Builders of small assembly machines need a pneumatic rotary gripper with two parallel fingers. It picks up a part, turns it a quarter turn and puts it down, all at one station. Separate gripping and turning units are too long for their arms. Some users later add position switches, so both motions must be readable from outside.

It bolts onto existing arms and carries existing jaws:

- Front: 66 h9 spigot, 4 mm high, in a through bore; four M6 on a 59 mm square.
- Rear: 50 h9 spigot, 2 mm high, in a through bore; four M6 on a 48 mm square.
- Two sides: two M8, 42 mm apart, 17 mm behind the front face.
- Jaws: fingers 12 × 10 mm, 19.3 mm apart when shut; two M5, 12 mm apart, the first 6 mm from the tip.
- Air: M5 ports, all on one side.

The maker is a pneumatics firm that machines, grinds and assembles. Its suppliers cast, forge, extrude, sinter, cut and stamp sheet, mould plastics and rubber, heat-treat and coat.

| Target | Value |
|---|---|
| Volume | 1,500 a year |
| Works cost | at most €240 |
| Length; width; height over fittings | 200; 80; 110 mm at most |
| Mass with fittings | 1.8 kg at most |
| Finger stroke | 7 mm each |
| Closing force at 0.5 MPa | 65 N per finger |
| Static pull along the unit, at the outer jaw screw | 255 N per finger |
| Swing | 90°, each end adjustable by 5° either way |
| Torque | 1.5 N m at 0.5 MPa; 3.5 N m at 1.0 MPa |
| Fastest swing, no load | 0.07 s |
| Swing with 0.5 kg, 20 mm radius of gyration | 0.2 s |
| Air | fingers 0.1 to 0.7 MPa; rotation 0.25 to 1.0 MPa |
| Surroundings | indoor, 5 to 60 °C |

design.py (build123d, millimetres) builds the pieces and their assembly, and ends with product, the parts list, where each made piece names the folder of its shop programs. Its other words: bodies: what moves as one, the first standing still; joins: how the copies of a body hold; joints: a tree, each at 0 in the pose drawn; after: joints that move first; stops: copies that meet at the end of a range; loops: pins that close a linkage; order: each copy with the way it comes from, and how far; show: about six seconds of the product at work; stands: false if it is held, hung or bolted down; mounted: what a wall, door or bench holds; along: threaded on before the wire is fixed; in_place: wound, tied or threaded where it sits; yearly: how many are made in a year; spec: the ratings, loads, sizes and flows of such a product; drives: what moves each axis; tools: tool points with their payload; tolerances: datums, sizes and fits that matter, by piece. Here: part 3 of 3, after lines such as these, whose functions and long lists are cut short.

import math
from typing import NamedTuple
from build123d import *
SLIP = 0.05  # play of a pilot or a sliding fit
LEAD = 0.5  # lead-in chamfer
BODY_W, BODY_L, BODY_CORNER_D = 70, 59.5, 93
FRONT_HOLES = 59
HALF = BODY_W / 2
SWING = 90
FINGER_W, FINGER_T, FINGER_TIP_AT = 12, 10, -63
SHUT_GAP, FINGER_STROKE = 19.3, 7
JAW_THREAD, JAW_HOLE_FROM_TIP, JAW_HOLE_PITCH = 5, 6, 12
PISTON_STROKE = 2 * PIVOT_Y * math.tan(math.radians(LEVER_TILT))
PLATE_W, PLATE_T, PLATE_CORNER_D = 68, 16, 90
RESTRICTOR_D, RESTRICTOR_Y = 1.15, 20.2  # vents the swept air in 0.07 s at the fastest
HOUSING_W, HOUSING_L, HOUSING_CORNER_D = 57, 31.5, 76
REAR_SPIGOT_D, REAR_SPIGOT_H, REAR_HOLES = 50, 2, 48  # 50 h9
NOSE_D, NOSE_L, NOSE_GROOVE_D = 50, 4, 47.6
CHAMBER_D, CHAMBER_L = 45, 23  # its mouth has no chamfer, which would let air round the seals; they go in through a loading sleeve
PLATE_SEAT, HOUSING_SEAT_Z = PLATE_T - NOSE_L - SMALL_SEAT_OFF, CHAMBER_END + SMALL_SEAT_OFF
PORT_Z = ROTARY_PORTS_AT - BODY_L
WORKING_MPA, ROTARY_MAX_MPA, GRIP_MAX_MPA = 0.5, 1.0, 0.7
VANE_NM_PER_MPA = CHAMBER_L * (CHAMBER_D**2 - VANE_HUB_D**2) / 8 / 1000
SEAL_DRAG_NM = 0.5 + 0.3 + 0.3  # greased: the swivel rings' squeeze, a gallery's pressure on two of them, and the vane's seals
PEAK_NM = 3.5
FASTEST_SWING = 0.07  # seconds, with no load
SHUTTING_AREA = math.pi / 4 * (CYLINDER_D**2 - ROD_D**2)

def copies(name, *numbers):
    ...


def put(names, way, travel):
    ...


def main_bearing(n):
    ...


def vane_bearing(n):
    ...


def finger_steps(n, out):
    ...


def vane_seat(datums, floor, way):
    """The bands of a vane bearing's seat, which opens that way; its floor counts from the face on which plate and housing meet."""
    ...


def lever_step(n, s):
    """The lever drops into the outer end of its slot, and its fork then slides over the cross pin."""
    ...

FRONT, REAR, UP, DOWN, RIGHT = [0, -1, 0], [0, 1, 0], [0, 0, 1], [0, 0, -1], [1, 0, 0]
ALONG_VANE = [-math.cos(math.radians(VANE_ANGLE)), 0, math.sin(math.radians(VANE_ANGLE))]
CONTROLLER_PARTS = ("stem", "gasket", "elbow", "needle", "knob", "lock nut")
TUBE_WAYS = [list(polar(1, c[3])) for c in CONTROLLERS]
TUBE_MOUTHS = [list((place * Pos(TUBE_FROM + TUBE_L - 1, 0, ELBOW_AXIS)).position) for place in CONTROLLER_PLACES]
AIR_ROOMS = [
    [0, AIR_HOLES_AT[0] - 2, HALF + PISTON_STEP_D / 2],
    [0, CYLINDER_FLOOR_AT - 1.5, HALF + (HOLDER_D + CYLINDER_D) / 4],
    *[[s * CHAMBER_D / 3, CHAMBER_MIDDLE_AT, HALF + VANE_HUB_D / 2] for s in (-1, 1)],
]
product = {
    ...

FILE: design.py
    # Supply: filtered air at 0.5 MPa from the host's dump valve and two 5/2 valves; there is no electric part.
    # Tube 1 shuts the fingers and tube 2 opens them (0.1 to 0.7 MPa), each through a gallery round the shank.
    # Tube 4 feeds port A, clockwise seen from the fingers, and tube 3 port B (0.25 to 1.0 MPa).
    # The speed is the bare head's. A load is slowed on the controllers until it brings no more than the allowed 0.074 J to a stop:
    # 0.15 s a swing for a compact 0.5 kg, which puts 2.3 kN on the rear bearing.
    "drives": [
        {"joint": "rotation", "by": ["Vane housing-1", "Vane shaft-1"], "rated": round(VANE_NM_PER_MPA * WORKING_MPA - SEAL_DRAG_NM, 1), "peak": PEAK_NM, "speed": round(SWING / FASTEST_SWING)},
        {"joint": "grip", "by": ["Gripper head-1", "Piston-1"], "rated": round(SHUTTING_AREA * WORKING_MPA), "peak": round(SHUTTING_AREA * GRIP_MAX_MPA), "speed": 60},
    ],
    "tools": [{"on": "Guide-1", "at": [0, FINGER_TIP_AT + JAW_HOLE_FROM_TIP, HALF], "payload_kg": 0.5}],
    # The magnet holder and every screw that turns with the head go in with thread locker; the lever screws, class 12.9, take 14 N m and hold 50 N m by friction.
    # Every seal, bore, ball track, lever pin and lever tip is greased for life with lithium grease as it goes in.
    # The shim is picked by gauging from the shank's end to the rear inner ring, with 50 N on that ring.
    "order": [
        {"put": ["Main body-1"]},
        put("Swivel O-ring-2", FRONT, 30), put("Swivel O-ring-1", FRONT, 20), put("Swivel O-ring-3", REAR, 40),
        put(main_bearing(1), FRONT, 15), put(main_bearing(2), REAR, 35),
        {"group": "gripper unit", "steps": [
            {"put": ["Gripper head-1"]},
            {"group": "piston", "steps": [
                {"put": ["Piston-1"]}, put("Piston seal-1", REAR, 10), put("Bumper-1", FRONT, 35), put("Cross pin-1", RIGHT, 20),
                {"group": "magnet", "steps": [{"put": ["Magnet holder-1"]}, put("Piston magnet-1", FRONT, 20)]},
                put("@magnet", REAR, 15),
            ]},
            put("@piston", FRONT, 70),
            {"group": "rod cover", "steps": [{"put": ["Rod cover-1"]}, put("Cover O-ring-1", FRONT, 10), put("Rod seal-1", REAR, 10)]},
            put("@rod cover", FRONT, 45), put("Circlip-1", FRONT, 35),
            lever_step(1, 1), lever_step(2, -1),
            put(copies("Pivot pin", 1, 2), RIGHT, 50), put(copies("Pivot set screw", 1, 2), RIGHT, 20), put(copies("Guide dowel", 1, 2), FRONT, 20),
            {"group": "guide", "steps": [{"put": ["Guide-1"]}, *finger_steps(1, UP), *finger_steps(2, DOWN)]},
            put("@guide", FRONT, 20), put(copies("Guide set screw", 1, 2), RIGHT, 20), put(copies("Guide screw", 1, 2, 3, 4), FRONT, 50),
            put("Parallel pin-1", REAR, 15),
        ]},
        put("@gripper unit", FRONT, 60),
        put("Bearing shim-1", REAR, 25), put("Stopper lever-1", REAR, 30), put(copies("Lever screw", 1, 2, 3), REAR, 35),
        put("Stopper guide-1", REAR, 15), put("Lever retainer-1", REAR, 10), put(copies("Retainer screw", 1, 2, 3), REAR, 15),
        put("Switch guide-1", REAR, 65), put(copies("Plate dowel", 1, 2), REAR, 15),
        {"group": "rotary unit", "steps": [
            {"put": ["Vane housing-1"]},
            put(vane_bearing(2), REAR, 15), put("Shaft O-ring-2", FRONT, 30), put("Housing O-ring-1", FRONT, 10), put(copies("Barrier pin", 1, 2), FRONT, 35),
            {"group": "vane", "steps": [{"put": ["Vane shaft-1"]}, {"put": ["Vane seal-1"], "in_place": "poured"}]},  # moulded on in a press
            put("@vane", FRONT, 55),
            {"group": "barrier", "steps": [{"put": ["Barrier-1"]}, put("Barrier seal-1", RIGHT, 20)]},
            put("@barrier", FRONT, 50),
            {"group": "port plate", "steps": [{"put": ["Port plate-1"]}, put(vane_bearing(1), FRONT, 15), put("Shaft O-ring-1", REAR, 15)]},
            put("@port plate", FRONT, 30), put(copies("Housing screw", 1, 2, 3, 4), FRONT, 35),
            {"group": "magnet lever", "steps": [{"put": ["Magnet lever-1"]}, put("Switch magnet-1", REAR, 20), put("Magnet lever insert-1", ALONG_VANE, 10)]},
            put("@magnet lever", REAR, 20), put("Magnet lever screw-1", ALONG_VANE, 40), put("Rear case-1", REAR, 15),
        ]},
        put("@rotary unit", REAR, 20), put(copies("Drive bolt", 1, 2, 3, 4), REAR, 65),
        put(copies("Adjusting bolt", 1, 2), UP, 40), put(copies("Lock nut", 1, 2), UP, 20),
        *[step for n, way in enumerate(TUBE_WAYS, 1) for step in (put([f"Controller {part}-{n}" for part in CONTROLLER_PARTS], UP, 30), put(f"Air tube-{n}", way, 16))],
    ],
    "show": [
        {"move": {"grip": PISTON_STROKE}, "seconds": 0.9},
        {"move": {"grip": 0}, "seconds": 0.8},
        {"move": {"rotation": SWING}, "seconds": 1.3},
        {"move": {"grip": PISTON_STROKE}, "seconds": 0.9},
        {"move": {"rotation": 0}, "seconds": 1.3},
        {"move": {"grip": 0}, "seconds": 0.8},
    ],
    "tolerances": {
        "Port plate": vane_seat([[0, -CHAMBER_D / 2, PLATE_T - NOSE_L], [NOSE_D / 2, 0, PLATE_T - NOSE_L / 2], [0, PLATE_W / 2, PORT_Z]], PLATE_SEAT, -1),
        "Vane housing": vane_seat([[(CHAMBER_D + NOSE_D) / 4, 0, -NOSE_L], [(NOSE_D - SLIP) / 2, 0, -LEAD], [0, HOUSING_W / 2, HOUSING_L / 2]], HOUSING_SEAT_Z, 1),
    },
    "stands": False,
    "mounted": ["Main body-1"],
    "spec": {
        "size": [BODY_W, 180, None],
        "grams": 1561 + 30,
        "mates": [["Main body-1", f"holes {FRONT_HOLES}"], ["Vane housing-1", f"holes {REAR_HOLES}"], ["Main body-1", "M8"], ["Finger-1", "M5"], ["Finger-2", "M5"]],
        "work": [{"drive": "grip", "by": "fluid", "out": "upper finger", "travel": FINGER_STROKE, "newtons": 65, "rated": round(SHUTTING_AREA * WORKING_MPA)}],
        "loads": [
            *[{"on": f"Finger-{n}", "newtons": 255, "way": FRONT, "at": [0, FINGER_TIP_AT + JAW_HOLE_FROM_TIP, HALF + s * (SHUT_GAP + FINGER_T) / 2]} for n, s in ((1, 1), (2, -1))],
            {"joint": "rotation", "newton_metres": round(VANE_NM_PER_MPA * ROTARY_MAX_MPA, 1)},
            {"in": "Gripper head-1", "bar": 10 * GRIP_MAX_MPA},
            {"in": "Vane housing-1", "bar": 10 * ROTARY_MAX_MPA},
        ],
        "flows": [
            {"of": "air", "bar": 10 * mpa, "in": mouth, "out": room, "bore": bore}
            for mouth, room, (mpa, bore) in zip(TUBE_MOUTHS, AIR_ROOMS, 2 * [(GRIP_MAX_MPA, 1)] + 2 * [(ROTARY_MAX_MPA, RESTRICTOR_D)])
        ],
    },
}
